# Waiter robot with one tray

## Who it is for
Restaurant chains that run their own robots and pay for the repairs. Staff load a tray and key in a table. The robot drives there, speaks, waits until guests have taken their dishes, and returns. It is a human-like figure on wheels, with a lit face and two arms that hold the tray.

## Carrying
- 10 kg on a flat area of at least 340 x 210 mm, 750 to 950 mm above the floor
- Notices when a 200 g glass is taken, wherever it stood
- A guest leaning on the tray with 200 N neither tips the robot nor damages it
- Tray lifts off for washing; spilt drink must not reach the electrics

## Moving
- 0.7 m/s
- Turns round in an 800 mm aisle
- Ramps of 1:12 and door strips of 4 mm, fully laden
- Follows the 30 mm magnetic tape and floor tags already laid, which are read from 20 mm or less
- Does not run into guests, chairs, feet or bags

## Stopping
- Emergency stop to ISO 13850, effective with any one contact welded
- From full speed, laden and on the level, it stops within 250 mm with every wheel on the floor
- Staff can push it away with a flat battery

## Size and power
- At most 500 mm wide, 650 mm long, 1550 mm high and 60 kg
- 8 hours on a charge; recharged within 6 hours

## Repair
- One technician changes a drive, the battery or a circuit board on site, with hand tools, in 30 minutes

## Business
- 200 a year, middle price
- We build small service machines. We machine, weld, cut and bend sheet, print, form plastics, and assemble and test electronics. Suppliers cover castings, mouldings, extrusions, rubber, springs, coatings, circuit boards and drive components.

**Design reasoning**

## What the dining room asks

I allow 50 kg for the robot, so 60 kg laden. A 1:12 ramp then takes 60 x 9.81 x 0.083 = 49 N, and rolling at 2% another 12 N: 61 N in all. The hardest load on the upper frame is the guest's 200 N on a tray that already carries 10 kg.

## Turning between chairs

Two driven wheels on one axle steer without a steering gear. The question is where the axle goes. At the rear, 187 mm behind the middle, the tray's front corners would sweep a circle of about 1040 mm. In the middle of the base they sweep 703 mm, so the axle goes there, with a castor at each corner.

The trunk can't stand over the axle, because the tray's front edge is 405 mm ahead of the column. A column on the axle would give a circle of about 890 mm. It stands 105 mm behind, and the 5 kg battery lies low, centred 22 mm ahead of the axle, to offset some of its weight.

## Keeping the tyres on the floor

With four castors and two rigid wheels, the wheels would hang 7.7 mm in the air at the foot of a 1:12 ramp. So each drive swings 8 degrees either way on a lengthways pin 100 mm inside the wheel, and the tyre can drop about 15 mm.

Two 2.95 N/mm springs, compressed 33 mm, push with 97 N each at 41 mm from the pin. That is 80 N at the wheel, and the drive's own weight makes it 94 N. At a friction of 0.6 both tyres grip with 113 N. The rate at the wheel is only 1 N/mm, so 86 N remains at the ramp's foot and 103 N of grip, against the 61 N needed. Stiffer springs would lose more there. Stronger ones would take load off the castors, which keep the robot upright.

## Driving and stopping

A 60 W motor at 3000 rpm gives 0.19 N m. Through a 30:1 planetary gearbox at 90% that is 5.1 N m at 100 rpm, or 0.78 m/s on a 150 mm wheel. The ramp needs 61 / 2 x 0.075 = 2.3 N m. A worm gearbox would hold without a brake, but staff couldn't push the robot.

Each motor has a spring-applied 0.1 N m brake. Geared up, the pair gives 89 N at the tyres, less than their grip. The laden robot slows at 1.5 m/s² and stops in 165 mm. With the load over the tray's front support the rear castors would lift at about 1.8 m/s², so a much stronger brake would rock it. One knob at the back opens both brakes through cables, without power.

## Holding the tray out in front

Guests take their own dishes, so head and arms need no joints. Driven shoulders would each have to hold 49 N x 0.277 m = 14 N m all day.

Inside each arm is a core of 5 mm S235. With load and lean over a front corner, one arm's root carries 94 N m on a section 41 mm deep, which is 67 MPa, against S235's yield of 235 MPa. The cores bolt to a solid 40 x 30 mm aluminium beam on top of a 40 x 80 slotted column. The column suits 200 a year: bars and brackets clamp in its slots, and locating pins fix their places. A welded mast would need a jig and machining afterwards.

The beam meets 109 N m at the column. Over the 20 mm from bolts to edge that adds 2.7 kN to each of two M8 screws, which they can take: in class 8.8 each has a proof load of 21 kN.

## Noticing that a glass has gone

One load cell under the middle would see large moments from dishes at the rim. Four 20 kg bar cells under the tray carrier add up to the same weight wherever the dish stands. A lean at a front corner can put about 330 N on one cell, above its 196 N rating. A set screw under each free end therefore touches at the rated load.

## Seeing feet, bags and chairs

A laser scanner looks out of a slot round the foot of the body, and ten ultrasonic rangers look out to the front, sides and back, two of them from the hands. Feet and bags lie below their view, so a time-of-flight sensor under the tray looks down at 35 degrees. Tape sensor and tag reader hang 15 mm above the floor, in windows that keep the steel pan away from them.

The bumper is the last resort. It has 10 mm of foam in front of its switch, so the controller makes the robot creep at 0.05 m/s backwards and near anything in its way: with 0.12 s of delay it stops in 7 mm. Whether the foam still yields that far once the switch has closed is to be tested.

## Skins for 200 a year

There are twenty formed shapes, too many for injection tools at this volume. They are vacuum formed, nearly all in ABS, and routed. That asks for draft (2 degrees on the body, 3 on arms and base) and for a parting at the column's plane, so that front and back both leave their tools. Printed or turned ABS lugs and bosses are bonded inside, so most front screws stay hidden.

The apron steps in and runs 14 mm up under the chest, so drink runs down outside. A kerb borders the base opening except at the rear, where the battery passes, and a membrane backs the loudspeaker grille. The forearms' 11 mm holes round the tray's posts are still open to drink; a guard that doesn't touch the posts has to be worked out.

## Frame pieces

The pan is 4 mm S235, laser cut and flanged, with the castor bridges welded on before powder coating. Decks, brackets, battery hood and scanner wall are 5052 sheet, to save mass. In steel, hood and wall would weigh 1.1 kg more and take the robot past 50 kg. Drive cradles are folded steel, reamed after bending so that both bush seats line up. Posts, bolts, pins and hubs are turned.

## Power, stop circuit and cables

A 24 V, 20 Ah pack holds 480 Wh, or 60 W for 8 hours. Electronics take about 25 W, open brakes 12 W and rolling 14 W.

Two relays in series feed the drives. Each of the emergency stop's two contacts opens one of them, and a latch waits for the reset button. Before each start the controller closes one channel at a time, to find a welded contact.

Battery and motor leads stay low in the body. Most of the upper leads climb in clamps beside the column. Leads to the drives and back shells hang in loops, so these parts come away before they are unplugged.

## Building and repairing

The pan is welded, coated and given its castors. The drives go in from below, then come middle deck, base cover, battery hood, mast, boards, arms, front shells, back shells, head, battery and tray.

A drive comes out downward after four screws, and one spare fits either side. The battery slides out at the back after four door screws and two gate screws.

## Check against the brief

**Size:** met as drawn, 498 x 572 x 1395 mm; pan and bumpers may together come out only 2 mm wider, so their drawings need tolerances to match. **Mass:** 50 kg by estimate, of 60 allowed; with the ballast named below it isn't shown yet.

**Tray:** met; the mat is 380 x 236 mm, about 850 mm up, and the tray lifts off. **Payload:** met by calculation while its centre stays over the tray's rubber strips, an area of 290 x 196 mm. **200 g glass:** to be tested.

**Lean:** with the load over the front support it takes about 380 N at the front edge to tip the robot, and the arms hold. The 3 mm carrier's bending between its posts is to be worked out, and the carrier tested. The loose tray tilts if its rim is pressed outside its rubber strips; that is the price of lifting it off. Dishes could fall on a guest, so a safe hold is missed: catches that open by hand must hold the tray down. Their grip on its rim has to be worked out, with new sums for cells and arms.

**Speed, aisle, ramp, tape height:** met, at 0.78 m/s, 703 mm, 2.3 of 5 N m, and 15 mm.

**Door strips:** missed from a standstill. The front castors carry 242 N, and 2.5 mm already takes 103 N of the 113 N of grip. I expect 4 mm to pass at 0.1 m/s; to be tested. If the robot stops against a strip, the controller backs it off and lets it take a run while the doorway is empty.

**Stop:** on the level, 84 mm in the 0.12 s before relays and brakes act and 165 mm of braking make 249 mm, too close to call met. The motors' rotors, which the brakes must stop as well, aren't in that sum: their inertia has to be added before the brakes are chosen. Down a 1:12 ramp the brakes alone need about 370 mm, so there the controller keeps it to 0.4 m/s: rolling free for the 0.12 s and then braked, it takes 240 mm. Both distances, ISO 13850 and obstacle avoidance are to be tested. **Spills:** missed until the forearms' post holes have their guards, then to be tested. **Pushing by hand:** possible with the brakes released; the effort is to be tested.

**Run time:** about 51 of 60 W, to be tested. **Charging:** met, about 4 hours at 5 A.

**Repair:** to be timed. The robot must be laid down for a drive, as a common jack won't go under a pan 19 mm above the floor. At 50 kg or more that needs help, so the service kit needs a padded frame, strapped to its back, on which one technician can lower it; that frame is still to be designed. Power and main boards lie ahead of the column; clearing the way from the front means 20 screws, so 30 minutes is at risk; if the timing runs over, these boards need a hatch of their own.

**Price:** not costed; parts and work must be added up before release, and the buyer asked what a middle price is.

**Weak spots:** the sprung wheels leave the castors 302 N when empty. On a base 434 mm wide, a sideways push of 37 to 43 N at 1 m would start to lift them. So the base is 498 mm wide, close to the allowed 500, which puts the castors 32 mm further out and makes it 47 to 53 N. A child can push as hard, so a safe stand is still missed. Tests must show what ballast it needs besides, within the allowed 60 kg, and the brakes must grow with the added mass, as the stop has only 1 mm to spare. At 60 kg empty they would need 104 N of the tyres' 113 N of grip, so that grip must be tested, and the door strips with the ballast in. The tray also reaches 40 mm beyond the bumper, where only sensors protect it. A soft edge with a switch must protect guests there. That is missed too: how the weighed carrier holds it, where its lead runs and how far it yields have to be worked out.

The model you see next has no tray catches, soft edge, ballast, stronger brakes or guards at the post holes. All of them must be in before the robot is released.

design.py (build123d, millimetres) builds the pieces and their assembly, and ends with product, the parts list, where each made piece names the folder of its shop programs. Its other words: bodies: what moves as one, the first standing still; joins: how the copies of a body hold; joints: a tree, each at 0 in the pose drawn; flexible: thin and springy; stops: copies that meet at the end of a range; rolls: how it runs on the floor; springs: their two ends; cables: drawn only; order: each copy with the way it comes from, and how far; show: about six seconds of the product at work; along: threaded on before the wire is fixed; prop: only held or worked on; carries: the load of its use; yearly: how many are made in a year; spec: the ratings, loads, sizes and flows of such a product; drives: what moves each axis; tools: tool points with their payload. Part 1 of 4:

FILE: design.py
"""Tray-carrying waiter robot on a sprung differential base. It faces -y; +x is its left side."""
import functools
import math
from bisect import bisect

from build123d import *


LOW = (Align.CENTER, Align.CENTER, Align.MIN)
HIGH = (Align.CENTER, Align.CENTER, Align.MAX)
SIDES = (1, -1)  # left, right
CLEAR = {3: 3.4, 4: 4.5, 5: 5.5, 6: 6.6, 8: 9}  # ISO 273 medium clearance holes
CLINCH = {4: (5.4, 7.9, 2), 6: (8.7, 11, 4)}  # self-clinching nuts: hole in the sheet, body and height
CLINCH_HOLE = {d: hole for d, (hole, _, _) in CLINCH.items()}

# ---- Skin: vacuum-formed sheet
WALL = 3  # after forming
SEAM = 1  # gap between shells
BOND = 0.1  # glue line
LAP, LAP_L = 0.8, 14  # play and reach where one shell slides under another
DRAFT, BODY_DRAFT, EAR_DRAFT = 3, 2, 1.2
SPINE_Y = 105  # column, neck and head, and the parting of front and back

# Body and chest: height, half width, front, back, fullness of the section (2 is an ellipse)
BODY_ROWS = [
    (150, 188, -172, 252, 3.0), (260, 199, -186, 252, 3.0), (350, 203, -189, 251, 3.0), (450, 198, -169, 250, 3.0),
    (550, 183, -137, 247, 3.0), (650, 158, -100, 238, 2.9), (720, 140, -60, 229, 2.8), (780, 134, -18, 226, 2.7),
    (850, 138, 4, 232, 2.6), (920, 132, 8, 231, 2.5), (980, 116, 15, 218, 2.4), (1020, 99, 22, 202, 2.2),
    (1062, 76, 30, 181, 2.0), (1090, 59, 36, 165, 2.0)]
BACK_LOW, BACK_HIGH = 238, 212  # flat band down the back
BACK_KNEES = (560, 735)  # it slopes between these heights
FOOT_Z, SLOT_TOP, HIP_Z, WAIST_Z, NECK_Z = 182, 222, 480, 770, 1062
JOGGLE_H = 6  # below the waist the apron steps in over this height and runs on under the chest, so that drink runs off
FLANK_EDGE = [(-32, SLOT_TOP), (20, HIP_Z)]  # y, z of the apron's edge beside the flank panels
FLANK_FRONT, FLANK_IN, FLANK_TOP = -38, 126, 494
DOOR_HALF = 138  # battery door
GRILLE_WINDOW = [(54, 552), (106, 750)]  # half width and height of its lower and upper corner
GRILLE_R, GRILLE_LAP = 24, 11
GRILLE_COUNTS = (2, 3, 4, 5, 4, 5)  # holes in each row, from below
GRILLE_Z, GRILLE_RISE, GRILLE_PITCH, GRILLE_D = 597, 25.5, 29.5, 10
MEMBRANE_T, MEMBRANE_MARGIN = 0.6, 15  # behind those holes: it lets sound out and keeps drink from the boards
SONAR_Z, SONAR_PITCH, SONAR_D, SONAR_HOLE = 343, 23, 16, 16.2
SONAR_TURNS = {"front": 90, "corner": 52, "flank": 14, "rear": -38}  # places round the section
ASTERN_Z, ASTERN_PORT = 352, 18  # one more pair looks straight back through the door
MIC_Z, MIC_D = 1013, 9.7

# Base cover
BASE_X, BASE_Y, BASE_R = 245, 256, 48
BUMPER_Z = (19, 60)
BASE_TOP = 180
BASE_ROUNDS = {"side": (60, 55), "front": (74, 100), "rear": (16, 50)}  # run and rise of its shoulders
COVER_SCREWS = [(s * x, y) for s in SIDES for x, y in ((162, -162), (162, -122), (169, 208), (158, 221))]
COVER_OPENING = (300, 348, 48)  # width, length and centre
KERB = (6, 3, 200)  # rubber strip that keeps spills out of that opening: width, height, and y of its ends

# Head
HEAD_R, HEAD_Z = 167, 1228
EAR_FLAT, EAR_LOBE_R = 157, 78
EAR_R, EAR_H = 54, 19
EAR_TAPE = (8, 2, 0.7)  # foam ring under each cap: width, thickness and squeeze
CHIN_CUT = 149  # neck opening below the centre
CHIN_LINE = [(149, -38), (95, -108), (0, -130)]  # x, z of the visor's lower edge
LOBE_END = -48
VISOR_WALL, VISOR_HALF, VISOR_LOW = 2.5, 150, 139
HELMET_SCREWS = (17, 14)  # from the ear's axis, along and up, under the caps
COLLAR_R, COLLAR_Z, COLLAR_DRAFT = 69, (1054, 1086), 4

# Arms: one L-shaped pod each, parted on the plane ARM_X
ARM_X, ARM_HALF, ARM_EDGE = 170, 30, 10
HAND_Y, FOREARM_TOP = -288, 838
ARM_OUTLINE = [(HAND_Y, 783, 12), (-160, 769, 300), (170, 769, 42), (164, 880, 400), (144, 1026, 28), (60, 1026, 26),
               (74, FOREARM_TOP, 16), (HAND_Y, FOREARM_TOP, 12)]  # y, z, corner radius
ARM_KNEE = 860  # above it both crowns lean in towards the chest
ARM_LEAN = {"outer": 900, "inner": 345}  # radii of that lean
ELBOW, ELBOW_R, ELBOW_H = (127, 812), 32, 12
HAND_SONAR_Z = 807
ARM_BUTTON, BUTTON_HOLE = (-118, 799), 19.2
ARM_SCREWS = [(-210, 798), (-20, 797)]  # from the inside; a third lies under the elbow cap
SHOULDER_Z, SHOULDER_PITCH = 1001, 26  # two more, between arm and chest, clamp both halves to the top of the core
SHOULDER_LUG, SHOULDER_SEAT, SHOULDER_PORT = (42, 16), 12, 9  # their lugs: width and height; seat of the heads, and the way in
ARM_LEAD = (-170, 807, 12)  # y, z and size of the left arm's hole for the obstacle sensor's lead and plug

# Tray
TRAY_W, TRAY_D, TRAY_H, TRAY_R, TRAY_Y, TRAY_Z = 400, 256, 12, 24, -172, 846
TRAY_SLOPE = 20
TRAY_FOOT, TRAY_FEET = (22, 6, 21), (300, 80)  # formed feet: diameter, depth and hole in the carrier; their pitches
MAT_T, MAT_MARGIN = 1.5, 10
BOTTLES, BOTTLE_D, BOTTLE_H = [(-128, -180), (73, -215)], 62, 188

# ---- Chassis
PAN_X, PAN_Y, PAN_T, PAN_RIM = 235, 246, 4, 58  # over its flanges
PAN_Z = BUMPER_Z[0]
PAN_TOP = PAN_Z + PAN_T
BUMPER_T, BUMPER_R, BUMPER_EDGE = 14, 52, 5
CORNER, CORNER_H = 46, 30  # strips that close the pan's corners behind the bumper
HATCH, HATCH_TOP = [(5, 35), (46, 70), (91, 87)], 32  # each drive's way in from below: from x, half length
RIBBON_W, RIBBON_T, RIBBON_Z = 14, 4, 40  # pressure switch in the bumper
BUMPER_LEAD_Z, BUMPER_LEAD_HOLE = 42, 12  # its lead and plug pass a bush in the flange
CASTOR_X, CASTOR_Y, CASTOR_WELL, WELL_MOUTH = 176, 187, 106, 28  # as far out as they can swing; each well opens through the pan's corner, from so far inside its centre
CASTOR_H, CASTOR_D, CASTOR_W, CASTOR_TRAIL, CASTOR_PLATE, CASTOR_BOLTS = 85, 63, 25, 20, 60, 48  # 2.5 inch plate castor
BRIDGE_T, BRIDGE_W, BRIDGE_CHAMFER = 5, 66, 14  # its legs' corners clear the bumper
BRIDGE_TOP = CASTOR_H + BRIDGE_T
TAB_W, TAB_H = 14, 4  # the bridges' tabs in the pan's flanges
FLOOR_SENSOR_Y, FLOOR_SENSOR_Z, FLOOR_SENSOR_PITCH = 160, (15, 33), 50  # their faces hang below the steel pan
FLOOR_WINDOW = (120, 91)  # it keeps the steel away from them
FLOOR_BRACKET = (43, 65, 66, 57)  # half spans of its crown and feet, width, screws
SHEET = 2  # small brackets
POST_X, POST_Y, POST_D, POST_TAP, TOMMY_D = 130, 100, 16, 14, 6
DECK_T, MID_DECK = 5, BASE_TOP - WALL
POST_L = MID_DECK - DECK_T - PAN_TOP
TOP_DECK = MID_DECK + POST_L + DECK_T
MID_DECK_SIZE = (354, 404, 29, 36)  # width, length, centre, corners
TOP_DECK_OUTLINE = [(146, -128, 14), (174, -40, 60), (174, 150, 30), (126, 226, 20)]  # its left half
FOOT_LUG_X, FOOT_LUG, FOOT_NOTCH = 70, (20, 44, 8), 8  # the apron's foot lugs: width, height and jaws; their notches in that deck
MID_WINDOW, TOP_WINDOW = (115, 146, 32, 52), (113, 146, 36, 52)  # a cable way on each side of the battery's path: x, y, width, length
WINDOW_R, TRIM = 10, (1.5, 4)  # their corners; wall and lips of their edge trim
LEAD_AT, LEAD_HOLE = (-105, 193), 20  # the battery's lead through the top deck

# ---- Drive and suspension
WHEEL_D, WHEEL_W, WHEEL_X, WHEEL_WEB, WHEEL_PCD = 150, 40, 170, 6, 46
AXLE_Z = WHEEL_D / 2
GEAR_X, GEAR_D, GEAR_L, MOTOR_L = 150, 60, 55, 50
BRAKE_D, BRAKE_L, ENCODER_L = 46, 25, 10
LEVER_R, LEVER_TURN, LEVER = 42, 52, (10, 2)  # each brake's hand release: its cable's distance and angle from the axle; width and thickness
RELEASE_Y, RELEASE_Z, RELEASE, RELEASE_SCREWS = 206, 114, (40, 28), 54  # the control that pulls both: place, width and depth, screws
RELEASE_KNOB, RELEASE_FACE, RELEASE_PORT = (40, 20), 248, 42  # its knob lies in a port at the back of the base cover
DRIVE_OUTLINE = [(16, 64, 8), (80, 90, 20), (139, 90, 8), (139, 112, 8), (178, 112, 8), (178, 69, 8), (142, 69, 6)]  # half of the plate under each drive
DRIVE_SCREWS = [(x, s * y) for x, y in ((28, 50), (160, 100)) for s in SIDES]
GEAR_PILOT, GEAR_PCD, SHAFT_D, SHAFT_SHOULDER, SHAFT_END, KEY = 40, 52, 14, 5, 35, 5  # 60 mm planetary gearbox flange, DIN 6885 key
HUB_D, HUB_L, HUB_FLANGE_D, HUB_FLANGE = 28, 31, 62, (15, 23)
END_WASHER = (22, 4)
HUB_PLAY, KEYWAY = 0.04, SHAFT_D / 2 + 2.3  # in the wheel; DIN 6885 hub keyway
PIVOT_X, PIVOT_Z, PIVOT_D, BUSH_D = 70, 38, 10, 12  # H7 seats of 10 x 12 x 7 flanged bushes
CRADLE_T, CRADLE_Y, CRADLE_Z = 5, 45, (45, 108)
SWING = 8  # degrees each way: the tyre drops 15, and the foot of an 8 degree ramp takes 13
BLOCK, BLOCK_SCREWS, BLOCK_TAP = (40, 15, 30), 26, 10
BLOCK_Y = CRADLE_Y + 1.2 + BLOCK[1] / 2  # a bush's flange and 0.2 of play, which is set in the screw holes
PIN_D, PIN_L, CLIP_GROOVE, CLIP_T = 9.95, 132, 8, 1  # DIN 6799 grooves
CLIP_Y = BLOCK_Y + BLOCK[1] / 2 + 0.6
SPRING_X, SPRING_Y, SPRING_SEAT, SPRING_TAB = 111, 72, 36.5, (34, 85, 13.5)  # tab: width, reach, hole
SPRING_D, SPRING_WIRE, SPRING_COILS, SPRING_FITTED, SPRING_FREE = 23, 2.2, 9, 40, 73  # 2.95 N/mm and 97 N; two and the drive's weight put 94 N on a wheel, at 1 N/mm
STRIP_SWING = 3  # degrees of it on a 5 mm door strip
BOLT_D, BOLT_GUIDE, BOLT_HEAD = 10, 17, (24, 6)
BOLT_STOP = round(SPRING_SEAT - PAN_Z + (SPRING_X - PIVOT_X + BOLT_GUIDE / 2) * math.tan(math.radians(SWING)), 1)
BOLT_L = SPRING_SEAT - PAN_Z + SPRING_FITTED
RING_D, RING_T = 24, 5

# ---- On the decks
SCANNER_Y, SCANNER_W, SCANNER_Z, SCANNER_SCREWS = -149, 50, (184, 254), 36
WALL_Y, WALL_X, WALL_WING, WALL_TOP = -122, 138, (165, -32), 232  # black wall behind the slot
WALL_SCREWS = [(s * 100, -105) for s in SIDES]
BATTERY, BATTERY_Y, PAD_T = (170, 168, 120), -22, 4  # it lies ahead of the axle, and balances the trunk
PAD_X, PAD_W, PAD_Y = 55, 30, (-92, 218)  # two strips that it slides in on from the door
HOOD_Y, HOOD_X, HOOD_FOOT = (-92, 56), BATTERY[0] / 2 + 2, 114
HOOD_SCREWS = [(s * 105, y) for s in SIDES for y in (-76, 34)]
BATTERY_PLUG = (22, 12, 12, 94)  # width, depth, height, and its place above the battery's foot
BATTERY_GRIP, BATTERY_RECESS = (100, 19, 10, 75), (10, 22)  # its handle, likewise; depth and height of the finger room
GATE_PAD, GATE_GAP = (150, 28, 6), 4  # foam, squeezed by a third
GATE_Y, GATE_Z, GATE_H, GATE_SCREW = BATTERY_Y + BATTERY[1] / 2 + GATE_GAP, 226, 36, 102
DRIVER_BOARD, DRIVER_AT = (100, 76), [(s * 113, 45) for s in SIDES]  # they lie lengthways beside the column
UPPER_BOARD, POWER_AT, MAIN_AT = (116, 100), (-62, -58), (62, -58)
BOARD_T, BOARD_MARGIN, BOARD_RISE = 1.6, 4.5, 10
DRIVER_SOCKETS = {"power": (-32, 30), "motor": (-8, 30), "sensors": (22, 31), "can": (44, -18)}
POWER_SOCKETS = {"battery": (-36, 40), "charger": (6, 41), "right drive": (20, 41), "left drive": (36, 41), "buttons": (-46, 1), "stop": (-46, -8),
                 "release": (-42, -43), "screen": (17, -14), "main": (52, -16), "right brake": (48, 30), "left brake": (48, 20)}
MAIN_SOCKETS = {"left driver": (-41, 43), "scanner": (-27, 43), "guide": (-12, 43), "tag": (3, 43), "front bumper": (16, 43), "rear bumper": (26, 43), "panel": (39, 43),
                "right hand": (-42, 31), "right button": (-30, 31), "right cells": (-17, 31), "speaker": (-3, 31), "left hand": (9, 31), "left button": (21, 31),
                "left cells": (34, 31), "obstacle": (47, 31), "right driver": (-51, 14), "power": (-51, -16), "flank rangers": (51, -4), "apron rangers": (51, -22)}
SERVICE_HALF, SERVICE_TOP, SERVICE_SCREWS = 92, 414, [(s * 36, 214) for s in SIDES]
DOOR_SCREW = (78, 352)
BREAKER_AT, SOCKET_AT, SOCKET_HOLE, DOOR_PORT = (-70, 390), (70, 390), 16.2, 24  # GX16 panel hole
FLANK_LUG_X, FLANK_LUG_PITCH, FLANK_LUG_FOOT = 165, 36, 10

# ---- Column and what it carries
COLUMN_W, COLUMN_D, COLUMN_CORE, COLUMN_TAP = 80, 40, 6.8, 22  # 40 x 80 section
SLOT_X, SLOT_OPEN, SLOT_LIP, SLOT_WIDE, SLOT_DEEP = 20, 8.2, 4.5, 20, 12.2  # slot 8
COLUMN_FRONT, COLUMN_BACK = SPINE_Y - COLUMN_D / 2, SPINE_Y + COLUMN_D / 2
PLATE = 3  # gussets, tray carrier, yoke and battery gate
GUSSET_L, GUSSET_H, GUSSET_FOOT, GUSSET_BOLTS, GUSSET_SCREWS = 180, 120, 30, (19, 156), (40, 100)
BAR_H, BAR_T, LUG = 36, 5, (10, 22, 30)  # lug: inside of its screw, depth, height
BARS = {"hip": (530, 160), "waist": (730, 112), "rib": (800, 112), "chest": (910, 112)}  # height, and x of the lugs' screws
BAR_END = 9  # beyond those screws
LOCATOR_PITCH = 24  # a round and a diamond locating pin in the column set each bar and bracket
LOCATOR_SHANK, LOCATOR_HEAD = (4, 6), (6, 5)  # the H7 holes and the lengths: the shank is pressed in up to the head, and the head slips in
LOCATOR_GRIP, LOCATOR_PLAY = 0.02, 0.06  # of shank and head in those holes
DIAMOND = (3.6, 2.7)  # half diagonals of the relieved head; it lets the pitches differ by 0.18
CLAMP_X, CLAMP, CLAMP_WALL = 63.5, (35, 4.4, 16), 1.5  # flat cable clamps behind the bars: place, and their opening
RISER_Y = COLUMN_FRONT + CLAMP_WALL + CLAMP[1] / 2
BRACKET_X, BRACKET_TAB, BRACKET_H = {BACK_LOW: 54, BACK_HIGH: 36}, 26, 48
BRACKET_NUTS = (16, 12)  # out from its legs, and up and down
UPPER_BRACKETS = (WAIST_Z, 930)
SPEAKER_Y, SPEAKER_Z, SPEAKER_CUT, SPEAKER_PITCH = -48, 660, 73, 63  # 78 mm loudspeaker
SPEAKER_SHELF, SPEAKER_FIX = 604, 580
SCREEN_Z, SCREEN, SCREEN_CUT, SCREEN_SCREWS = 850, (184, 112), (156, 88), (60, 102)
STOP_Z, POWER_Z, STOP_HOLE = 690, 625, 22.3  # IEC 60947-5-1 panel hole
SCREEN_PLUG = (12, 8, 6)  # keyed plugs on its back
SCREEN_SOCKETS = {"power": (-48, -22), "serial": (48, -22), "face": (16, 22), "microphone": (-16, 22)}  # x, and height over its middle
BUTTONS_X = {"Reset button": 25, "Power button": -25}  # side by side under the emergency stop
BEAM_Z, BEAM_H, BEAM_BOLTS, BEAM_TAP = 957, 30, (26, 18), 14
BEAM_LOCATORS, BEAM_SEAT = 28, 8  # pitch and depth of the pair of locating pins that levels each arm
SLOT_DOWELS, SLOT_DOWEL_D = 72, 8  # two ISO 2338 dowels square the beam in the column's side slots
CORE_T = 5
BEAM_X = ARM_X - CORE_T / 2
BEAM_MID = BEAM_Z + BEAM_H / 2
BEAM_WAY = (44, 939, 989)  # width, bottom and top of the way for beam and cables
CORE_OUTLINE = [(-258, 786, 4), (-160, 778, 0), (150, 778, 30), (146, 850, 0), (128, 1012, 10), (80, 1012, 10), (88, 819, 24), (-258, 819, 4)]
CORE_LEDGE = (-190, -132, 830, 22)  # from, to, top and reach of its flange
CELL_L, CELL_W, CELL_HOLES = 75, 12.7, (22, 32)  # bar load cell, and its M4 holes from the middle
CELL_X, CELL_Z = 155, CORE_LEDGE[2] - CORE_T  # two hang under each flange, and carry the tray's posts on their free ends
CELLS = {-206: -1, -116: 1}  # y of each, and the way its free end points
CELL_SCREWS = [y - way * hole for y, way in CELLS.items() for hole in CELL_HOLES]
TRAY_POSTS = [(s * CELL_X, y + way * CELL_HOLES[1]) for s in SIDES for y, way in CELLS.items()]
CELL_STOPS = [y + way * sum(CELL_HOLES) / 2 for y, way in CELLS.items()]  # a set screw under each free end takes what the cell can't
CELL_STOP, CELL_STOP_Z, CELL_STOP_PITCH, CELL_STOP_TAP = (18, 20, 12), 798, 12, 8.5  # its block on the core
CELL_GAP, CELL_SET_L = 0.5, 16  # it is set to touch under the cell's rated 20 kg
POST_HOLE = 11  # these posts pass the arms' shells without touching
TRAY_STRIP, TRAY_STRIP_PITCH = (290, 30, 3), 83  # rubber strips under the tray
CARRIER_Z = TRAY_Z - TRAY_STRIP[2]
TRAY_POST_H = CARRIER_Z - PLATE - CELL_Z
BOSS_D, BOSS_L = 14, ARM_HALF - WALL - CORE_T / 2
CARRIER = (350, 200, -162)  # width, length, centre
EYE, EYE_Y, EYE_Z, EYE_SCREWS = (46, 22, 30), -264, 822, 32  # obstacle sensor under the tray, and the middle of its back
EYE_TILT = 35  # it looks down at the floor ahead, under which scanner and rangers can't see
EYE_ACCESS = (9, 18)  # slots in the carrier for the key of its screws
NECK_X, NECK_SPIGOT, NECK_WAY = 50, 11, 36  # the face screen's plug passes its grommet
NECK_L = COLLAR_Z[1] - WALL - BEAM_Z - BEAM_H
YOKE_W, YOKE_FLOOR, YOKE_KNEE, YOKE_TOP = 48, 66, -32, 24
YOKE_Z = COLLAR_Z[1] - HEAD_Z
FACE, FACE_Y, FACE_Z, VESA = (184, 142, 14), -36, -5, 75  # face screen, on VESA 75


# ================================================================ Shapes of the skin

def body_row(z):
    """Half width, front, back and fullness at a height, on a smooth curve through BODY_ROWS."""
    k = min(max(bisect([r[0] for r in BODY_ROWS], z) - 1, 0), len(BODY_ROWS) - 2)
    before, a, b, after = (BODY_ROWS[min(max(i, 0), len(BODY_ROWS) - 1)] for i in range(k - 1, k + 3))
    step = b[0] - a[0]
    t = (z - a[0]) / step
    rate = lambda p, q, i: step * (q[i] - p[i]) / (q[0] - p[0])
    return [(1 + 2 * t) * (1 - t) ** 2 * a[i] + t * (1 - t) ** 2 * rate(before, b, i) + t * t * (3 - 2 * t) * b[i]
            + t * t * (t - 1) * rate(a, after, i) for i in range(1, 5)]


def skin_point(z, turn):
    """A point of the body's outside; turn is 0 at the left seam, 90 in front and -90 behind."""
    half, front, back, n = body_row(z)
    c, s = math.cos(math.radians(turn)), math.sin(math.radians(turn))
    swell = (abs(c) ** n + abs(s) ** n) ** (-1 / n)
    y = -s * swell * (SPINE_Y - front if s > 0 else back - SPINE_Y)
    return Vector((half - abs(y) * math.tan(math.radians(BODY_DRAFT))) * c * swell, SPINE_Y + y, z)


def skin_normal(z, turn):
    across = skin_point(z, turn - 0.01) - skin_point(z, turn + 0.01)
    return across.cross(skin_point(z + 0.5, turn) - skin_point(z - 0.5, turn)).normalized()


def skin_section(z, inset):
    halves = []
    for way in SIDES:
        points = []
        for k in range(25):
            turn = way * min(max(7.5 * k, 0.02), 179.98)
            normal = skin_normal(z, turn)
            level = Vector(normal.X, normal.Y, 0)
            p = skin_point(z, turn) - level * (inset / level.length ** 2)
            points.append(p if 0 < k < 24 else Vector(math.copysign(body_row(z)[0] - inset / abs(normal.X), normal.X), SPINE_Y, z))
        halves.append(points)
    halves[1][0], halves[1][-1] = halves[0][0], halves[0][-1]
    return Wire([Edge.make_spline(points, parameters=list(range(25))) for points in halves])


@functools.cache
def body(inset):
    """Body and chest as one solid, this far under the outside."""
    low, high = BODY_ROWS[0][0], BODY_ROWS[-1][0]
    lofted = Solid.make_loft([skin_section(low + (high - low) * k / 31, inset) for k in range(32)])
    with BuildPart() as part:
        add(lofted)
        with BuildSketch(Plane.YZ):  # the flat band
            Polygon((BACK_LOW, 0), (400, 0), (400, 1200), (BACK_HIGH, 1200), (BACK_HIGH, BACK_KNEES[1]), (BACK_LOW, BACK_KNEES[0]), align=None)
            if inset:
                offset(amount=inset, kind=Kind.INTERSECTION)
        extrude(amount=300, both=True, mode=Mode.SUBTRACT)
    return part.part


def zone(x=(-400, 400), y=(-400, 400), z=(-400, 1200)):
    """The box to which a forming is trimmed."""
    return Solid.make_box(x[1] - x[0], y[1] - y[0], z[1] - z[0], Plane((x[0], y[0], z[0])))


def sheet_of(outer, inner, box):
    """The formed wall between two bodies, trimmed to a box."""
    return (outer & box) - inner


@functools.cache
def joggled(inset):
    """The body as the apron follows it: under the waist it steps in by the chest's wall and its play."""
    step, knee = WALL + LAP, WAIST_Z - inset / 2
    foot = knee - 1.5 * JOGGLE_H
    rows = [(foot, inset - step / 2), *((knee + up, inset + step) for up in (0, 8, 18, 60))]
    plug = Solid.make_loft([skin_section(*row) for row in rows], ruled=True)
    return body(inset) - (zone(z=(foot + 0.5, 1200)) - plug)


def sonar_plane(where, side=1):
    """A level plane on the skin, its z pointing out, where a pair of ultrasonic transducers looks through."""
    p, n = skin_point(SONAR_Z, SONAR_TURNS[where]), skin_normal(SONAR_Z, SONAR_TURNS[where])
    out = Vector(side * n.X, n.Y, 0).normalized()
    return Plane((side * p.X, p.Y, p.Z), x_dir=Vector(0, 0, 1).cross(out), z_dir=out)


APRON_SONARS = [sonar_plane("front"), sonar_plane("corner", 1), sonar_plane("corner", -1)]
GRILLE_HOLES = [(GRILLE_PITCH * (k - (count - 1) / 2), GRILLE_Z + row * GRILLE_RISE)
                for row, count in enumerate(GRILLE_COUNTS) for k in range(count)]
FRONT, BACK = (-400, SPINE_Y - SEAM / 2), (SPINE_Y + SEAM / 2, 400)
GRILLE_INSET, FLANK_INSET = WALL + BOND, WALL + LAP


def rounded_polygon(corners):
    """A face through (u, v, radius) corners."""
    with BuildSketch(mode=Mode.PRIVATE) as sketch:
        with BuildLine():
            Polyline(*[c[:2] for c in corners], close=True)
        make_face()
        for u, v, radius in corners:
            if radius:
                fillet(sketch.vertices().sort_by_distance((u, v, 0))[0], radius)
    face = sketch.face()
    return face if face.normal_at().Z > 0 else -face


def grille_window():
    return rounded_polygon([(x, z, GRILLE_R) for x, z in GRILLE_WINDOW] + [(-x, z, GRILLE_R) for x, z in GRILLE_WINDOW[::-1]])


def flank_notch():
    (y0, z0), (y1, z1) = FLANK_EDGE
    return rounded_polygon([(y0 - (y1 - y0) / 10, z0 - (z1 - z0) / 10, 0), (SPINE_Y + 20, z0 - (z1 - z0) / 10, 0), (SPINE_Y + 20, z1, 0), (y1, z1, 20)])


def base_section(z, inset):
    def shoulder(name):
        run, rise = BASE_ROUNDS[name]
        turns = [(math.cos(math.radians(k / 20)), math.sin(math.radians(k / 20))) for k in range(1801)]
        quarter = [Vector(run * c, rise * s) - Vector(rise * c, run * s).normalized() * inset for c, s in turns]
        return (z - BUMPER_Z[1]) * math.tan(math.radians(DRAFT)) + run - min(quarter, key=lambda p: abs(p.Y - rise + BASE_TOP - z)).X

    front, rear = shoulder("front") - BASE_Y, BASE_Y - shoulder("rear")
    with BuildSketch(mode=Mode.PRIVATE) as section:
        RectangleRounded(2 * (BASE_X - shoulder("side")), rear - front, BASE_R - inset - (shoulder("side") - inset) / 3)
    return section.wire().moved(Location((0, (front + rear) / 2, z)))


@functools.cache
def base(inset):
    """The base cover as a solid, this far under its outside."""
    drop = BASE_TOP - BUMPER_Z[1] + 10 - inset
    return Solid.make_loft([base_section(BASE_TOP - inset - drop * (k / 14) ** 2, inset) for k in range(14, -1, -1)])


def cover_opening():
    width, length, centre = COVER_OPENING
    return rounded_polygon([(sx * width / 2, centre + sy * length / 2, 20) for sx, sy in ((-1, -1), (1, -1), (1, 1), (-1, 1))])


def ear_flat(y):
    """How far out the flat round each ear lies; it falls away from the helmet's parting."""
    return EAR_FLAT - abs(y) * math.tan(math.radians(EAR_DRAFT))


@functools.cache
def skull(inset):
    """The head about its centre, with a flat at each ear."""
    with BuildPart() as part:
        Sphere(HEAD_R - inset, rotation=(0, 90, 180))
        with BuildSketch():
            ridge, far = EAR_FLAT - inset, ear_flat(200) - inset
            Polygon((-ridge, 0), (-far, -200), (far, -200), (ridge, 0), (far, 200), (-far, 200), align=None)
        extrude(amount=200, both=True, mode=Mode.INTERSECT)
    return part.part


def visor_opening():
    """Seen from the front: what is cut from the helmet above the chin, up to the ear lobes."""
    (x0, z0), middle, lowest = CHIN_LINE
    with BuildSketch(mode=Mode.PRIVATE) as opening:
        with BuildLine():
            for s in SIDES:
                ThreePointArc((s * x0, z0), (s * middle[0], middle[1]), lowest)
            Line((x0, z0), (-x0, z0))
        make_face()
        fillet([v for v in opening.vertices() if abs(v.X) > 1], 4.5)
    return opening.face()


def brow_opening():
    """Seen from the side: what is cut from the helmet's front, leaving a lobe round each ear."""
    with BuildSketch(mode=Mode.PRIVATE) as opening:
        with Locations((20, LOBE_END)):
            Rectangle(220, 220, align=(Align.MAX, Align.MIN))
        Circle(EAR_LOBE_R, mode=Mode.SUBTRACT)
        fillet(opening.vertices().group_by(Axis.Y)[0].sort_by(Axis.X)[-1], 4.5)
    return opening.face()


@functools.cache
def arm_pod(half, inset):
    """The outer or inner half of the left arm as a solid, this far under its outside; x = 0 is the parting."""
    way = 1 if half == "outer" else -1
    crown, lean = way * (ARM_HALF - inset), ARM_LEAN[half] - way * inset
    with BuildPart() as pod:
        with BuildSketch(Plane.YZ):
            add(rounded_polygon(ARM_OUTLINE))
            if inset:
                offset(amount=-inset)
        extrude(amount=way * 2.7 * ARM_HALF, taper=DRAFT)
        with BuildSketch(Plane.XZ):  # the crown: flat below, leaning in above
            with BuildLine():
                arc = CenterArc((crown - lean, ARM_KNEE), lean, 0, math.degrees(math.asin(180 / lean)))
                Polyline(arc @ 1, (way * 200, ARM_KNEE + 180), (way * 200, 700), (crown, 700), arc @ 0)
            make_face()
        extrude(amount=400, both=True, mode=Mode.SUBTRACT)
        fillet([e for e in pod.edges() if all(abs(v.X) > 1 for v in e.vertices()) and abs(e.tangent_at(0.5).X) < 0.9 and
                not (abs(e.center().Z - ARM_KNEE) < 0.01 and abs(e.tangent_at(0.5).Z) < 0.01)], ARM_EDGE - inset)
    return pod.part


def cap(radius, height, inset):
    """A shallow domed cap as a solid, this far under its outside."""
    edge = 0.55 * height
    with BuildPart() as part:
        with BuildSketch(Plane.XZ) as profile:
            with BuildLine():
                brow = (radius - 0.2 * height - inset, 0.75 * height - inset)
                Polyline((0, height - inset), (0, 0), (radius - inset, 0), brow)
                TangentArc((0, height - inset), brow, tangent=(1, 0))
            make_face()
            fillet(profile.vertices().sort_by_distance((*brow, 0))[0], edge - inset)
        revolve(axis=Axis.Z)
    return part.part


def dish(inset):
    """The tray as a solid, this far inside its underside."""
    flare = math.tan(math.radians(TRAY_SLOPE))
    less = (TRAY_H - inset) * flare + inset / math.cos(math.radians(TRAY_SLOPE))
    with BuildPart() as part:
        with BuildSketch(Plane.XY.offset(inset)):
            RectangleRounded(TRAY_W - 2 * less, TRAY_D - 2 * less, TRAY_R - less)
        extrude(amount=TRAY_H - inset, taper=-TRAY_SLOPE)
        fillet(part.edges().group_by(Axis.Z)[0], 2 * WALL - inset)
        across, depth, _ = TRAY_FOOT
        with BuildSketch(Plane.XY.offset(inset)), GridLocations(*TRAY_FEET, 2, 2):
            Circle(across / 2 + inset * flare - inset / math.cos(math.radians(TRAY_SLOPE)))
        extrude(amount=-depth, taper=TRAY_SLOPE)
        fillet(part.edges().group_by(Axis.Z)[0], WALL + 2 - inset)
    return part.part


def collar(inset):
    """The neck collar as a solid, this far under its outside."""
    low, high = COLLAR_Z
    with BuildPart() as part:
        with BuildSketch():
            Circle(COLLAR_R - inset)
        extrude(amount=high - low - inset, taper=COLLAR_DRAFT)
        fillet(part.edges().group_by(Axis.Z)[-1], 2 * WALL - inset)
    return part.part


def aim(point, way):
    """A place whose z axis points this way."""
    return Plane(point, z_dir=way).location


def back_plane(z, x=0):
    """A plane on the flat band of the back: x across, y up and z pointing out."""
    slope = (BACK_LOW - BACK_HIGH) / (BACK_KNEES[1] - BACK_KNEES[0])
    y = BACK_LOW - slope * (min(max(z, BACK_KNEES[0]), BACK_KNEES[1]) - BACK_KNEES[0])
    return Plane((x, y, z), x_dir=(-1, 0, 0), z_dir=(0, 1, slope if BACK_KNEES[0] < z < BACK_KNEES[1] else 0))


def back_screws(z):
    return [back_plane(z, s * (BRACKET_X[BACK_LOW if z < BACK_KNEES[0] else BACK_HIGH] + BRACKET_NUTS[0])) for s in SIDES]


DOOR_SCREWS = back_screws(HIP_Z - BRACKET_NUTS[1]) + [back_plane(DOOR_SCREW[1], s * DOOR_SCREW[0]) for s in SIDES]
BACK_SCREWS = back_screws(HIP_Z + BRACKET_NUTS[1]) + back_screws(WAIST_Z - BRACKET_NUTS[1])
CHEST_SCREWS = back_screws(WAIST_Z + BRACKET_NUTS[1]) + back_screws(UPPER_BRACKETS[1] + BRACKET_NUTS[1])
MIC_PLANE = Plane(skin_point(MIC_Z, 90), z_dir=skin_normal(MIC_Z, 90))
ASTERN_PLANE = back_plane(ASTERN_Z)
EYE_PLANE = Plane((0, EYE_Y, EYE_Z), x_dir=(1, 0, 0), z_dir=Vector(0, -1, 0).rotate(Axis.X, EYE_TILT))
SHOULDER_SCREWS = [(SPINE_Y + s * SHOULDER_PITCH / 2, SHOULDER_Z) for s in SIDES]
BUTTON_PLANES = {piece: back_plane(POWER_Z, x) for piece, x in BUTTONS_X.items()}


# ================================================================ Formed shells

def make_base_cover():
    with BuildPart() as cover:
        add(sheet_of(base(0), base(WALL), zone(z=(BUMPER_Z[1] + SEAM / 2, 400))))
        extrude(Plane.XY.offset(BASE_TOP - 2 * WALL) * cover_opening(), amount=4 * WALL, mode=Mode.SUBTRACT)
        with Locations(*[(x, y, BASE_TOP) for x, y in COVER_SCREWS]):
            Cylinder(CLEAR[4] / 2, 4 * WALL, mode=Mode.SUBTRACT)
        with Locations(aim((0, BASE_Y, RELEASE_Z), (0, 1, 0))):
            Cylinder(RELEASE_PORT / 2, 10 * WALL, mode=Mode.SUBTRACT)
    return cover.part


def make_kerb():
    width, height, end = KERB
    with BuildPart() as kerb:
        with BuildSketch():
            add(cover_opening())
            offset(amount=width)
            add(cover_opening(), mode=Mode.SUBTRACT)
        extrude(amount=height)
        add(zone(y=(-400, end)), mode=Mode.INTERSECT)
    return kerb.part


def make_apron():
    with BuildPart() as apron:
        add(sheet_of(joggled(0), joggled(WALL), zone(y=FRONT, z=(SLOT_TOP, WAIST_Z + LAP_L))))
        extrude(Plane.YZ * flank_notch(), amount=300, both=True, mode=Mode.SUBTRACT)
        extrude(Plane.XZ.offset(-60) * grille_window(), amount=300, mode=Mode.SUBTRACT)
        with Locations(*APRON_SONARS), GridLocations(SONAR_PITCH, 0, 2, 1):
            Cylinder(SONAR_HOLE / 2, 30, mode=Mode.SUBTRACT)
    return apron.part


def make_grille():
    (_, low), (half, high) = GRILLE_WINDOW
    box = zone((-half - WALL, half + WALL), FRONT, (low - GRILLE_LAP, high + GRILLE_LAP))
    with BuildPart() as grille:
        add(sheet_of(body(GRILLE_INSET), body(GRILLE_INSET + WALL), box))
        with BuildSketch(Plane.XZ):
            with Locations(*GRILLE_HOLES):
                Circle(GRILLE_D / 2)
        extrude(amount=300, mode=Mode.SUBTRACT)
    return grille.part


def make_grille_membrane():
    across, up = ((min(v) - MEMBRANE_MARGIN, max(v) + MEMBRANE_MARGIN) for v in zip(*GRILLE_HOLES))
    inset = GRILLE_INSET + WALL + BOND
    with BuildPart() as membrane:
        add(sheet_of(body(inset), body(inset + MEMBRANE_T), zone(across, FRONT, up)))
    return membrane.part


def flank_panel(side):
    box = zone(sorted((side * FLANK_IN, side * 400)), (FLANK_FRONT, 400), (FOOT_Z, FLANK_TOP))
    with BuildPart() as panel:
        add(sheet_of(body(FLANK_INSET), body(FLANK_INSET + WALL), box))
        with Locations(sonar_plane("flank", side), sonar_plane("rear", side)), GridLocations(SONAR_PITCH, 0, 2, 1):
            Cylinder(SONAR_HOLE / 2, 36, mode=Mode.SUBTRACT)
    return panel.part


def make_left_flank_panel():
    return flank_panel(1)


def make_right_flank_panel():
    return flank_panel(-1)


def make_battery_door():
    with BuildPart() as door:
        add(sheet_of(body(0), body(WALL), zone((-DOOR_HALF, DOOR_HALF), BACK, (FOOT_Z, HIP_Z - SEAM / 2))))
        with Locations(*DOOR_SCREWS):
            Cylinder(CLEAR[4] / 2, 4 * WALL, mode=Mode.SUBTRACT)
        with Locations(*[back_plane(z, x) for x, z in (BREAKER_AT, SOCKET_AT)]):
            Cylinder(DOOR_PORT / 2, 4 * WALL, mode=Mode.SUBTRACT)
        with Locations(ASTERN_PLANE), GridLocations(SONAR_PITCH, 0, 2, 1):
            Cylinder(ASTERN_PORT / 2, 4 * WALL, mode=Mode.SUBTRACT)
    return door.part


def make_back_shell():
    with BuildPart() as shell:
        add(sheet_of(body(0), body(WALL), zone(y=BACK, z=(HIP_Z + SEAM / 2, WAIST_Z - SEAM / 2))))
        for places, d in ((BACK_SCREWS, CLEAR[4]), ([back_plane(STOP_Z)], STOP_HOLE), (BUTTON_PLANES.values(), BUTTON_HOLE)):
            with Locations(*places):
                Cylinder(d / 2, 4 * WALL, mode=Mode.SUBTRACT)
    return shell.part


def beam_way():
    """Seen from the side: where the shoulder beam and the arm's cables leave the chest."""
    width, low, high = BEAM_WAY
    return rounded_polygon([(SPINE_Y + s * width / 2, z, 3.5) for s, z in ((-1, low), (1, low), (1, high), (-1, high))])


def make_chest_front():
    with BuildPart() as chest:
        add(sheet_of(body(0), body(WALL), zone(y=FRONT, z=(WAIST_Z + SEAM / 2, NECK_Z))))
        extrude(Plane.YZ * beam_way(), amount=300, both=True, mode=Mode.SUBTRACT)
        with Locations(MIC_PLANE):
            Cylinder((MIC_D + 0.2) / 2, 4 * WALL, mode=Mode.SUBTRACT)
    return chest.part


def screen_opening():
    width, height = SCREEN_CUT
    return rounded_polygon([(sx * width / 2, SCREEN_Z + sz * height / 2, 5) for sx, sz in ((-1, -1), (1, -1), (1, 1), (-1, 1))])


def make_chest_back():
    with BuildPart() as chest:
        add(sheet_of(body(0), body(WALL), zone(y=BACK, z=(WAIST_Z + SEAM / 2, NECK_Z))))
        extrude(Plane.YZ * beam_way(), amount=300, both=True, mode=Mode.SUBTRACT)
        extrude(Plane.XZ.offset(-BACK_HIGH) * screen_opening(), amount=4 * WALL, both=True, mode=Mode.SUBTRACT)
        with Locations(*CHEST_SCREWS):
            Cylinder(CLEAR[4] / 2, 4 * WALL, mode=Mode.SUBTRACT)
        with Locations(back_plane(SCREEN_Z)), GridLocations(*SCREEN_SCREWS, 2, 2):
            Cylinder(CLEAR[3] / 2, 4 * WALL, mode=Mode.SUBTRACT)
    return chest.part


def helmet_screws(way):
    """On the ear flats, about the head's centre; way is -1 for the front half and 1 for the back."""
    return [aim((s * EAR_FLAT, way * HELMET_SCREWS[0], up * HELMET_SCREWS[1]), (s, 0, 0)) for s in SIDES for up in SIDES]


def make_helmet_front():
    with BuildPart() as helmet:
        add(sheet_of(skull(0), skull(WALL), zone(y=(-400, -SEAM / 2), z=(-CHIN_CUT, 400))))
        extrude(Plane.XZ * visor_opening(), amount=200, mode=Mode.SUBTRACT)
        extrude(Plane.YZ * brow_opening(), amount=200, both=True, mode=Mode.SUBTRACT)
        with Locations(*helmet_screws(-1)):
            Cylinder(CLEAR[4] / 2, 4 * WALL, mode=Mode.SUBTRACT)
    return helmet.part


def make_helmet_back():
    with BuildPart() as helmet:
        add(sheet_of(skull(0), skull(WALL), zone(y=(SEAM / 2, 400), z=(-CHIN_CUT, 400))))
        with Locations(*helmet_screws(1)):
            Cylinder(CLEAR[4] / 2, 4 * WALL, mode=Mode.SUBTRACT)
    return helmet.part


VISOR_R = HEAD_R - WALL - BOND


def make_visor():
    with BuildPart() as visor:
        Sphere(VISOR_R, rotation=(0, 90, 180))
        Sphere(VISOR_R - VISOR_WALL, rotation=(0, 90, 180), mode=Mode.SUBTRACT)
        add(zone((-VISOR_HALF, VISOR_HALF), (-400, -SEAM / 2), (-VISOR_LOW, 400)), mode=Mode.INTERSECT)
    return visor.part


def make_ear_cap():
    with BuildPart() as ear:
        add(cap(EAR_R, EAR_H, 0))
        add(cap(EAR_R, EAR_H, WALL), mode=Mode.SUBTRACT)
    return ear.part


def make_elbow_cap():
    with BuildPart() as elbow:
        add(cap(ELBOW_R, ELBOW_H, 0))
        add(cap(ELBOW_R, ELBOW_H, WALL), mode=Mode.SUBTRACT)
    return elbow.part


def make_neck_collar():
    with BuildPart() as neck:
        add(collar(0))
        add(collar(WALL), mode=Mode.SUBTRACT)
        Hole(NECK_WAY / 2)
        with GridLocations(2 * NECK_X, 0, 2, 1):
            Hole((NECK_SPIGOT + 0.5) / 2)
    return neck.part


def arm_shell(half, lead=False):
    """A half of the left arm; lead: with the hole for the obstacle sensor's lead."""
    way = 1 if half == "outer" else -1
    through = lambda places: Locations(*[aim((way * ARM_HALF, y, z), (1, 0, 0)) for y, z in places])
    with BuildPart() as shell:
        add(sheet_of(arm_pod(half, 0), arm_pod(half, WALL), zone(x=sorted((way * SEAM / 4, way * 400)))))
        with Locations(aim((way * SONAR_PITCH / 2, HAND_Y, HAND_SONAR_Z), (0, 1, 0))):
            Cylinder(SONAR_HOLE / 2, 6 * WALL, mode=Mode.SUBTRACT)
        with through([ELBOW] if way > 0 else ARM_SCREWS):
            Cylinder(CLEAR[4] / 2, 4 * WALL, mode=Mode.SUBTRACT)
        if way > 0 or lead:
            with through([ARM_LEAD[:2] if lead else ARM_BUTTON]):
                Cylinder((ARM_LEAD[2] if lead else BUTTON_HOLE) / 2, 4 * WALL, mode=Mode.SUBTRACT)
        if way < 0:
            extrude(Plane.YZ * beam_way(), amount=-100, mode=Mode.SUBTRACT)
            with through(SHOULDER_SCREWS):
                Cylinder(SHOULDER_PORT / 2, 4 * ARM_HALF, mode=Mode.SUBTRACT)
            with Locations(*[(x - ARM_X, y, FOREARM_TOP) for x, y in TRAY_POSTS if x > 0]):
                Cylinder(POST_HOLE / 2, 4 * WALL, mode=Mode.SUBTRACT)
    return shell.part


def make_left_outer_arm():
    return arm_shell("outer")


def make_left_inner_arm():
    return arm_shell("inner", lead=True)


def make_right_outer_arm():
    return mirror(arm_shell("outer"), Plane.YZ)


def make_right_inner_arm():
    return mirror(arm_shell("inner"), Plane.YZ)


def make_tray():
    with BuildPart() as tray:
        add(dish(0))
        add(dish(WALL), mode=Mode.SUBTRACT)
    return tray.part


def make_tray_mat():
    with BuildPart() as mat:
        with BuildSketch():
            RectangleRounded(TRAY_W - 2 * MAT_MARGIN, TRAY_D - 2 * MAT_MARGIN, TRAY_R - MAT_MARGIN)
        extrude(amount=MAT_T)
    return mat.part


def make_tray_strip():
    return flat_bar(*TRAY_STRIP, [])


def bumper_band(out, inner, height):
    """The front half of a band round the pan, between two distances from its flanges."""
    with BuildPart() as band:
        with BuildSketch():
            for reach, mode in ((out, Mode.ADD), (inner, Mode.SUBTRACT)):
                RectangleRounded(2 * (PAN_X + reach), 2 * (PAN_Y + reach), BUMPER_R - BUMPER_T + reach, mode=mode)
        extrude(amount=height / 2, both=True)
        add(zone(y=(-400, -SEAM / 2)), mode=Mode.INTERSECT)
    return band.part


def make_bumper():
    low, high = BUMPER_Z
    with BuildPart() as bumper:
        with BuildSketch(Plane.XY.offset(low - RIBBON_Z)):
            RectangleRounded(2 * (PAN_X + BUMPER_T), 2 * (PAN_Y + BUMPER_T), BUMPER_R)
        extrude(amount=high - low)
        fillet(bumper.edges().filter_by(Axis.Z, reverse=True), BUMPER_EDGE)
        add(bumper_band(2 * BUMPER_T, 0, 100), mode=Mode.INTERSECT)
        add(bumper_band(RIBBON_T, -1, RIBBON_W + 0.4), mode=Mode.SUBTRACT)  # groove for the ribbon switch
    return bumper.part


# ================================================================ Lugs and bosses, bonded into the shells

def shell_lug(level, side):
    """Its back lies on a cross bar and its outer face follows the shell; its tail passes the bar's end and laps under the back shell."""
    (z, x), (inside, depth, height) = BARS[level], LUG
    back, tail, end = COLUMN_FRONT - BAR_T, x + BAR_END + 1, SPINE_Y + LAP_L
    with BuildPart() as lug:
        with BuildSketch(Plane.XY.offset(z)):
            add(rounded_polygon([(side * u, v, 0) for u, v in ((x - inside, back - depth), (220, back - depth), (220, end), (tail, end), (tail, back), (x - inside, back))]))
        extrude(amount=height / 2, both=True)
        add(body(WALL + BOND), mode=Mode.INTERSECT)
        add(zone(sorted((side * x, side * 400)), (FRONT[1], end + 1), (z - height, z + height)) - body(WALL + LAP), mode=Mode.SUBTRACT)
        with Locations(aim((side * x, back, z), (0, 1, 0))):
            Cylinder(2.5, 11, align=HIGH, mode=Mode.SUBTRACT)  # M4 heat-set insert
    return lug.part


def foot_lug(side):
    """It is bonded low in the apron, and slides into a notch of the top deck with a jaw above and below."""
    (width, height, jaw), edge = FOOT_LUG, TOP_DECK_OUTLINE[0][1]
    seat, gap = edge + FOOT_NOTCH, DECK_T / 2 + 0.2
    upper = [(seat - 0.2, gap), (seat + jaw - 3, gap), (seat + jaw, gap + 1.5), (seat + jaw, gap + jaw), (edge - 6, gap + jaw), (edge - 40, height / 2), (-220, height / 2)]
    with BuildPart() as lug:
        with BuildSketch(Plane.YZ.offset(side * FOOT_LUG_X)), Locations((0, TOP_DECK - DECK_T / 2)):
            add(rounded_polygon([(y, z, 0) for y, z in upper] + [(y, -z, 0) for y, z in upper[::-1]]))
        extrude(amount=width / 2, both=True)
        add(body(WALL + BOND), mode=Mode.INTERSECT)
    return lug.part


def flank_lug(side):
    """It stands on the top deck, and its upright follows the flank panel."""
    length = FLANK_LUG_PITCH + 20
    with BuildPart() as lug:
        with BuildSketch(Plane.XZ.offset(-SPINE_Y)):
            with BuildLine():
                Polyline(*[(side * x, TOP_DECK + z) for x, z in ((FLANK_LUG_X - 8, 0), (220, 0), (220, LUG[2]), (FLANK_LUG_X + 23, LUG[2]),
                           (FLANK_LUG_X + 9, FLANK_LUG_FOOT), (FLANK_LUG_X - 8, FLANK_LUG_FOOT))], close=True)
            make_face()
        extrude(amount=length / 2, both=True)
        add(body(FLANK_INSET + WALL + BOND), mode=Mode.INTERSECT)
        with Locations((side * FLANK_LUG_X, SPINE_Y, TOP_DECK)), GridLocations(0, FLANK_LUG_PITCH, 1, 2):
            Cylinder(CLEAR[4] / 2, 3 * FLANK_LUG_FOOT, mode=Mode.SUBTRACT)
    return lug.part


def make_left_hip_lug():
    return shell_lug("hip", 1)


def make_right_hip_lug():
    return shell_lug("hip", -1)


def make_left_waist_lug():
    return shell_lug("waist", 1)


def make_right_waist_lug():
    return shell_lug("waist", -1)


def make_left_rib_lug():
    return shell_lug("rib", 1)


def make_right_rib_lug():
    return shell_lug("rib", -1)


def make_left_chest_lug():
    return shell_lug("chest", 1)


def make_right_chest_lug():
    return shell_lug("chest", -1)


def make_left_foot_lug():
    return foot_lug(1)


def make_right_foot_lug():
    return foot_lug(-1)


def make_left_flank_lug():
    return flank_lug(1)


def make_right_flank_lug():
    return flank_lug(-1)


def shoulder_lug(half):
    """It lies on the top of an arm's core, about the middle of its screws, and its far face follows the leaning crown of that half."""
    way, (width, height), inset = 1 if half == "outer" else -1, SHOULDER_LUG, WALL + BOND
    lean = ARM_LEAN[half] - way * inset
    with BuildPart() as lug:
        with BuildSketch(Plane.XZ):
            with Locations((way * (CORE_T / 2 + 2 * ARM_HALF), 0)):
                Rectangle(4 * ARM_HALF, height)
            with Locations((way * (ARM_HALF - inset) - lean, ARM_KNEE - SHOULDER_Z)):
                Circle(lean, mode=Mode.INTERSECT if way > 0 else Mode.SUBTRACT)
        extrude(amount=width / 2, both=True)
        with Locations(aim((way * CORE_T / 2, 0, 0), (way, 0, 0))), GridLocations(0, SHOULDER_PITCH, 1, 2):
            if way > 0:
                Cylinder(2.5, 10, align=LOW, mode=Mode.SUBTRACT)  # M4 heat-set insert
            else:
                Cylinder(CLEAR[4] / 2, SHOULDER_SEAT, align=LOW, mode=Mode.SUBTRACT)
                with Locations((0, 0, SHOULDER_SEAT)):
                    Cylinder(SHOULDER_PORT / 2, 2 * ARM_HALF, align=LOW, mode=Mode.SUBTRACT)
    return lug.part


def make_outer_shoulder_lug():
    return shoulder_lug("outer")


def make_inner_shoulder_lug():
    return shoulder_lug("inner")

def make_arm_sleeve():
    with BuildPart() as sleeve:
        Cylinder(BOSS_D / 2, BOSS_L, align=LOW)
        chamfer(sleeve.edges().filter_by(GeomType.CIRCLE), 0.5)
        Hole(CLEAR[4] / 2)
    return sleeve.part


def make_arm_boss():
    with BuildPart() as boss:
        Cylinder(BOSS_D / 2, BOSS_L, align=LOW)
        chamfer(boss.edges().filter_by(GeomType.CIRCLE), 0.5)
        Hole(2.5)  # M4 heat-set insert
    return boss.part


# ================================================================ Sheet metal

def strip(points, t):
    """The section of a bent strip along its middle line, with an inside radius of one thickness."""
    p = [Vector(*q) for q in points]
    ways = [(b - a).normalized() for a, b in zip(p, p[1:])]
    edges = {1: [], -1: []}
    for k, point in enumerate(p):
        before, after = ways[max(k - 1, 0)], ways[min(k, len(ways) - 1)]
        mitre = Vector(0, 0, 1).cross(before + after) / (1 + before.dot(after))
        turn = before.cross(after).Z
        for side in SIDES:
            corner = point + mitre * (side * t / 2)
            edges[side].append((corner.X, corner.Y, 0 if abs(turn) < 1e-6 else t if side * turn > 0 else 2 * t))
    return rounded_polygon(edges[1] + edges[-1][::-1])


def both_sides(half):
    """A line or outline, symmetric about u = 0, from its positive half."""
    return [(-u, *rest) for u, *rest in half[::-1]] + list(half)


def holes(d, places, way=(0, 0, 1), reach=6):
    """Round holes through the sheet at these points of the part that is being built."""
    return [aim(p, way) * Solid.make_cylinder(d / 2, 2 * reach, Plane.XY.offset(-reach)) for p in places]


def grid(x, y):
    return [(sx * x, sy * y) for sx in SIDES for sy in SIDES]


def board_holes(size, centre=(0, 0)):
    return [(centre[0] + x, centre[1] + y) for x, y in grid(size[0] / 2 - BOARD_MARGIN, size[1] / 2 - BOARD_MARGIN)]


BLOCK_HOLES = [(PIVOT_X + x, y) for x, y in grid(BLOCK_SCREWS / 2, BLOCK_Y)]
FLANK_LUG_HOLES = [(x, SPINE_Y + y) for x, y in grid(FLANK_LUG_X, FLANK_LUG_PITCH / 2)]
GUSSET_HOLES = [(x, SPINE_Y + y) for x, y in grid(COLUMN_W / 2 + GUSSET_BOLTS[0], GUSSET_BOLTS[1] / 2)]
DRIVER_HOLES = [p for at in DRIVER_AT for p in board_holes(DRIVER_BOARD[::-1], at)]
UPPER_HOLES = board_holes(UPPER_BOARD, POWER_AT) + board_holes(UPPER_BOARD, MAIN_AT)
FLOOR_BRACKET_HOLES = [(0, s * FLOOR_BRACKET[3]) for s in SIDES]
RELEASE_HOLES = [(s * RELEASE_SCREWS / 2, RELEASE_Y) for s in SIDES]
LOCATOR_PAIR = [s * LOCATOR_PITCH / 2 for s in SIDES]


def make_chassis_pan():
    middle, flat = PAN_Z + PAN_T / 2, 2.5 * PAN_T
    rim = lambda half: strip(both_sides([(half - PAN_T / 2, middle), (half - PAN_T / 2, PAN_RIM)]), PAN_T)
    with BuildPart() as pan:
        with BuildSketch(Plane.XY.offset(PAN_Z)):
            RectangleRounded(2 * (PAN_X - flat), 2 * (PAN_Y - flat), 26)
        extrude(amount=PAN_T)
        extrude(Plane.XZ * rim(PAN_X), amount=PAN_Y - CORNER, both=True)
        extrude(Plane.YZ * rim(PAN_Y), amount=PAN_X - CORNER, both=True)
        with BuildSketch():  # the drives' hatches and the mouths of the castors' wells, which run through the bends
            for x, half in HATCH:
                with GridLocations(2 * x + PAN_X, 0, 2, 1):
                    RectangleRounded(PAN_X, 2 * half, 5)
            with GridLocations(2 * (CASTOR_X - WELL_MOUTH) + CASTOR_WELL, 2 * (CASTOR_Y - WELL_MOUTH) + CASTOR_WELL, 2, 2):
                Rectangle(CASTOR_WELL, CASTOR_WELL)
        extrude(amount=HATCH_TOP, mode=Mode.SUBTRACT)
        with BuildSketch():
            with GridLocations(2 * CASTOR_X, 2 * CASTOR_Y, 2, 2):
                Circle(CASTOR_WELL / 2)
            with GridLocations(0, 2 * FLOOR_SENSOR_Y, 1, 2):
                RectangleRounded(*FLOOR_WINDOW, 8)
                with Locations(*FLOOR_BRACKET_HOLES):
                    Circle(2)
            for d, places in ((CLEAR[6], grid(POST_X, POST_Y)), (CLINCH_HOLE[6], both_sides(DRIVE_SCREWS))):
                with Locations(*places):
                    Circle(d / 2)
        extrude(amount=PAN_TOP + 1, mode=Mode.SUBTRACT)
        with Locations((0, 0, PAN_RIM)), GridLocations(2 * PAN_X, 2 * CASTOR_Y, 2, 2):  # notches for the bridges' tabs
            Box(4 * PAN_T, TAB_W + 0.2, TAB_H + 0.2, align=HIGH, mode=Mode.SUBTRACT)
        add(holes(BUMPER_LEAD_HOLE, [(0, s * PAN_Y, BUMPER_LEAD_Z) for s in SIDES], (0, 1, 0)), mode=Mode.SUBTRACT)
    return pan.part


def make_pan_corner():
    """About the centre of its bend."""
    radius = BUMPER_R - BUMPER_T
    with BuildPart() as corner:
        with BuildSketch():
            for r, mode in ((radius, Mode.ADD), (radius - PAN_T, Mode.SUBTRACT)):
                add(rounded_polygon([(radius - CORNER, radius - CORNER, 0), (r, radius - CORNER, 0), (r, r, r), (radius - CORNER, r, 0)]), mode=mode)
        extrude(amount=CORNER_H)
    return corner.part


def make_drive_plate():
    with BuildPart() as plate:
        with BuildSketch():
            add(rounded_polygon(DRIVE_OUTLINE + [(x, -y, r) for x, y, r in DRIVE_OUTLINE[::-1]]))
            for d, places in ((CLEAR[6], DRIVE_SCREWS + [(SPRING_X, s * SPRING_Y) for s in SIDES]), (CLEAR[5], BLOCK_HOLES)):
                with Locations(*places):
                    Circle(d / 2, mode=Mode.SUBTRACT)
        extrude(amount=PAN_T)
    return plate.part


def make_castor_bridge():
    leg = PAN_X - BRIDGE_T / 2
    with BuildPart() as bridge:
        extrude(Plane.XZ * strip(both_sides([(leg, CASTOR_H + BRIDGE_T / 2), (leg, PAN_RIM)]), BRIDGE_T), amount=BRIDGE_W / 2, both=True)
        chamfer(bridge.edges().group_by(Axis.Z)[0].filter_by(Axis.X), BRIDGE_CHAMFER)
        with Locations((0, 0, PAN_RIM)), GridLocations(2 * leg, 0, 2, 1):
            Box(BRIDGE_T, TAB_W, TAB_H, align=HIGH)
        with GridLocations(2 * CASTOR_X, 0, 2, 1), GridLocations(CASTOR_BOLTS, CASTOR_BOLTS, 2, 2):
            Hole(CLINCH_HOLE[6] / 2)
        with Locations(*[(x, y - CASTOR_Y) for x, y in RELEASE_HOLES]):
            Hole(2)  # M4, used on the rear one
    return bridge.part


def make_drive_cradle():
    low, high = CRADLE_Z
    arm, web, (tab, reach, hole) = CRADLE_Y - CRADLE_T / 2, GEAR_X + CRADLE_T / 2, SPRING_TAB
    with BuildPart() as cradle:
        extrude(strip([(40, -arm), (web, -arm), (web, arm), (40, arm)], CRADLE_T), amount=high)
        side = rounded_polygon([(PIVOT_X - 13, PIVOT_Z - 13, 12), (PIVOT_X + 13, PIVOT_Z - 13, 12), (PIVOT_X + 13, low, 5), (web + 10, low, 0), (web + 10, high, 0),
                                (SPRING_X + 6, high, 10), (PIVOT_X - 13, PIVOT_Z + 14, 14)])
        extrude(Plane.XZ * side, amount=100, both=True, mode=Mode.INTERSECT)
        for s in SIDES:  # spring tabs
            seat = strip([(s * arm, low + 1), (s * arm, SPRING_SEAT - CRADLE_T / 2), (s * reach, SPRING_SEAT - CRADLE_T / 2)], CRADLE_T)
            extrude(Plane.YZ.offset(SPRING_X) * seat, amount=tab / 2, both=True)
        add(holes(hole, [(SPRING_X, s * SPRING_Y, SPRING_SEAT) for s in SIDES]), mode=Mode.SUBTRACT)
        add(holes(BUSH_D, [(PIVOT_X, s * arm, PIVOT_Z) for s in SIDES], (0, 1, 0)), mode=Mode.SUBTRACT)
        with Locations(aim((web, 0, AXLE_Z), (1, 0, 0))):
            Cylinder(GEAR_PILOT / 2 + 0.1, 2 * CRADLE_T, mode=Mode.SUBTRACT)
            with PolarLocations(GEAR_PCD / 2, 4, 45):
                Cylinder(CLEAR[5] / 2, 2 * CRADLE_T, mode=Mode.SUBTRACT)
    return cradle.part
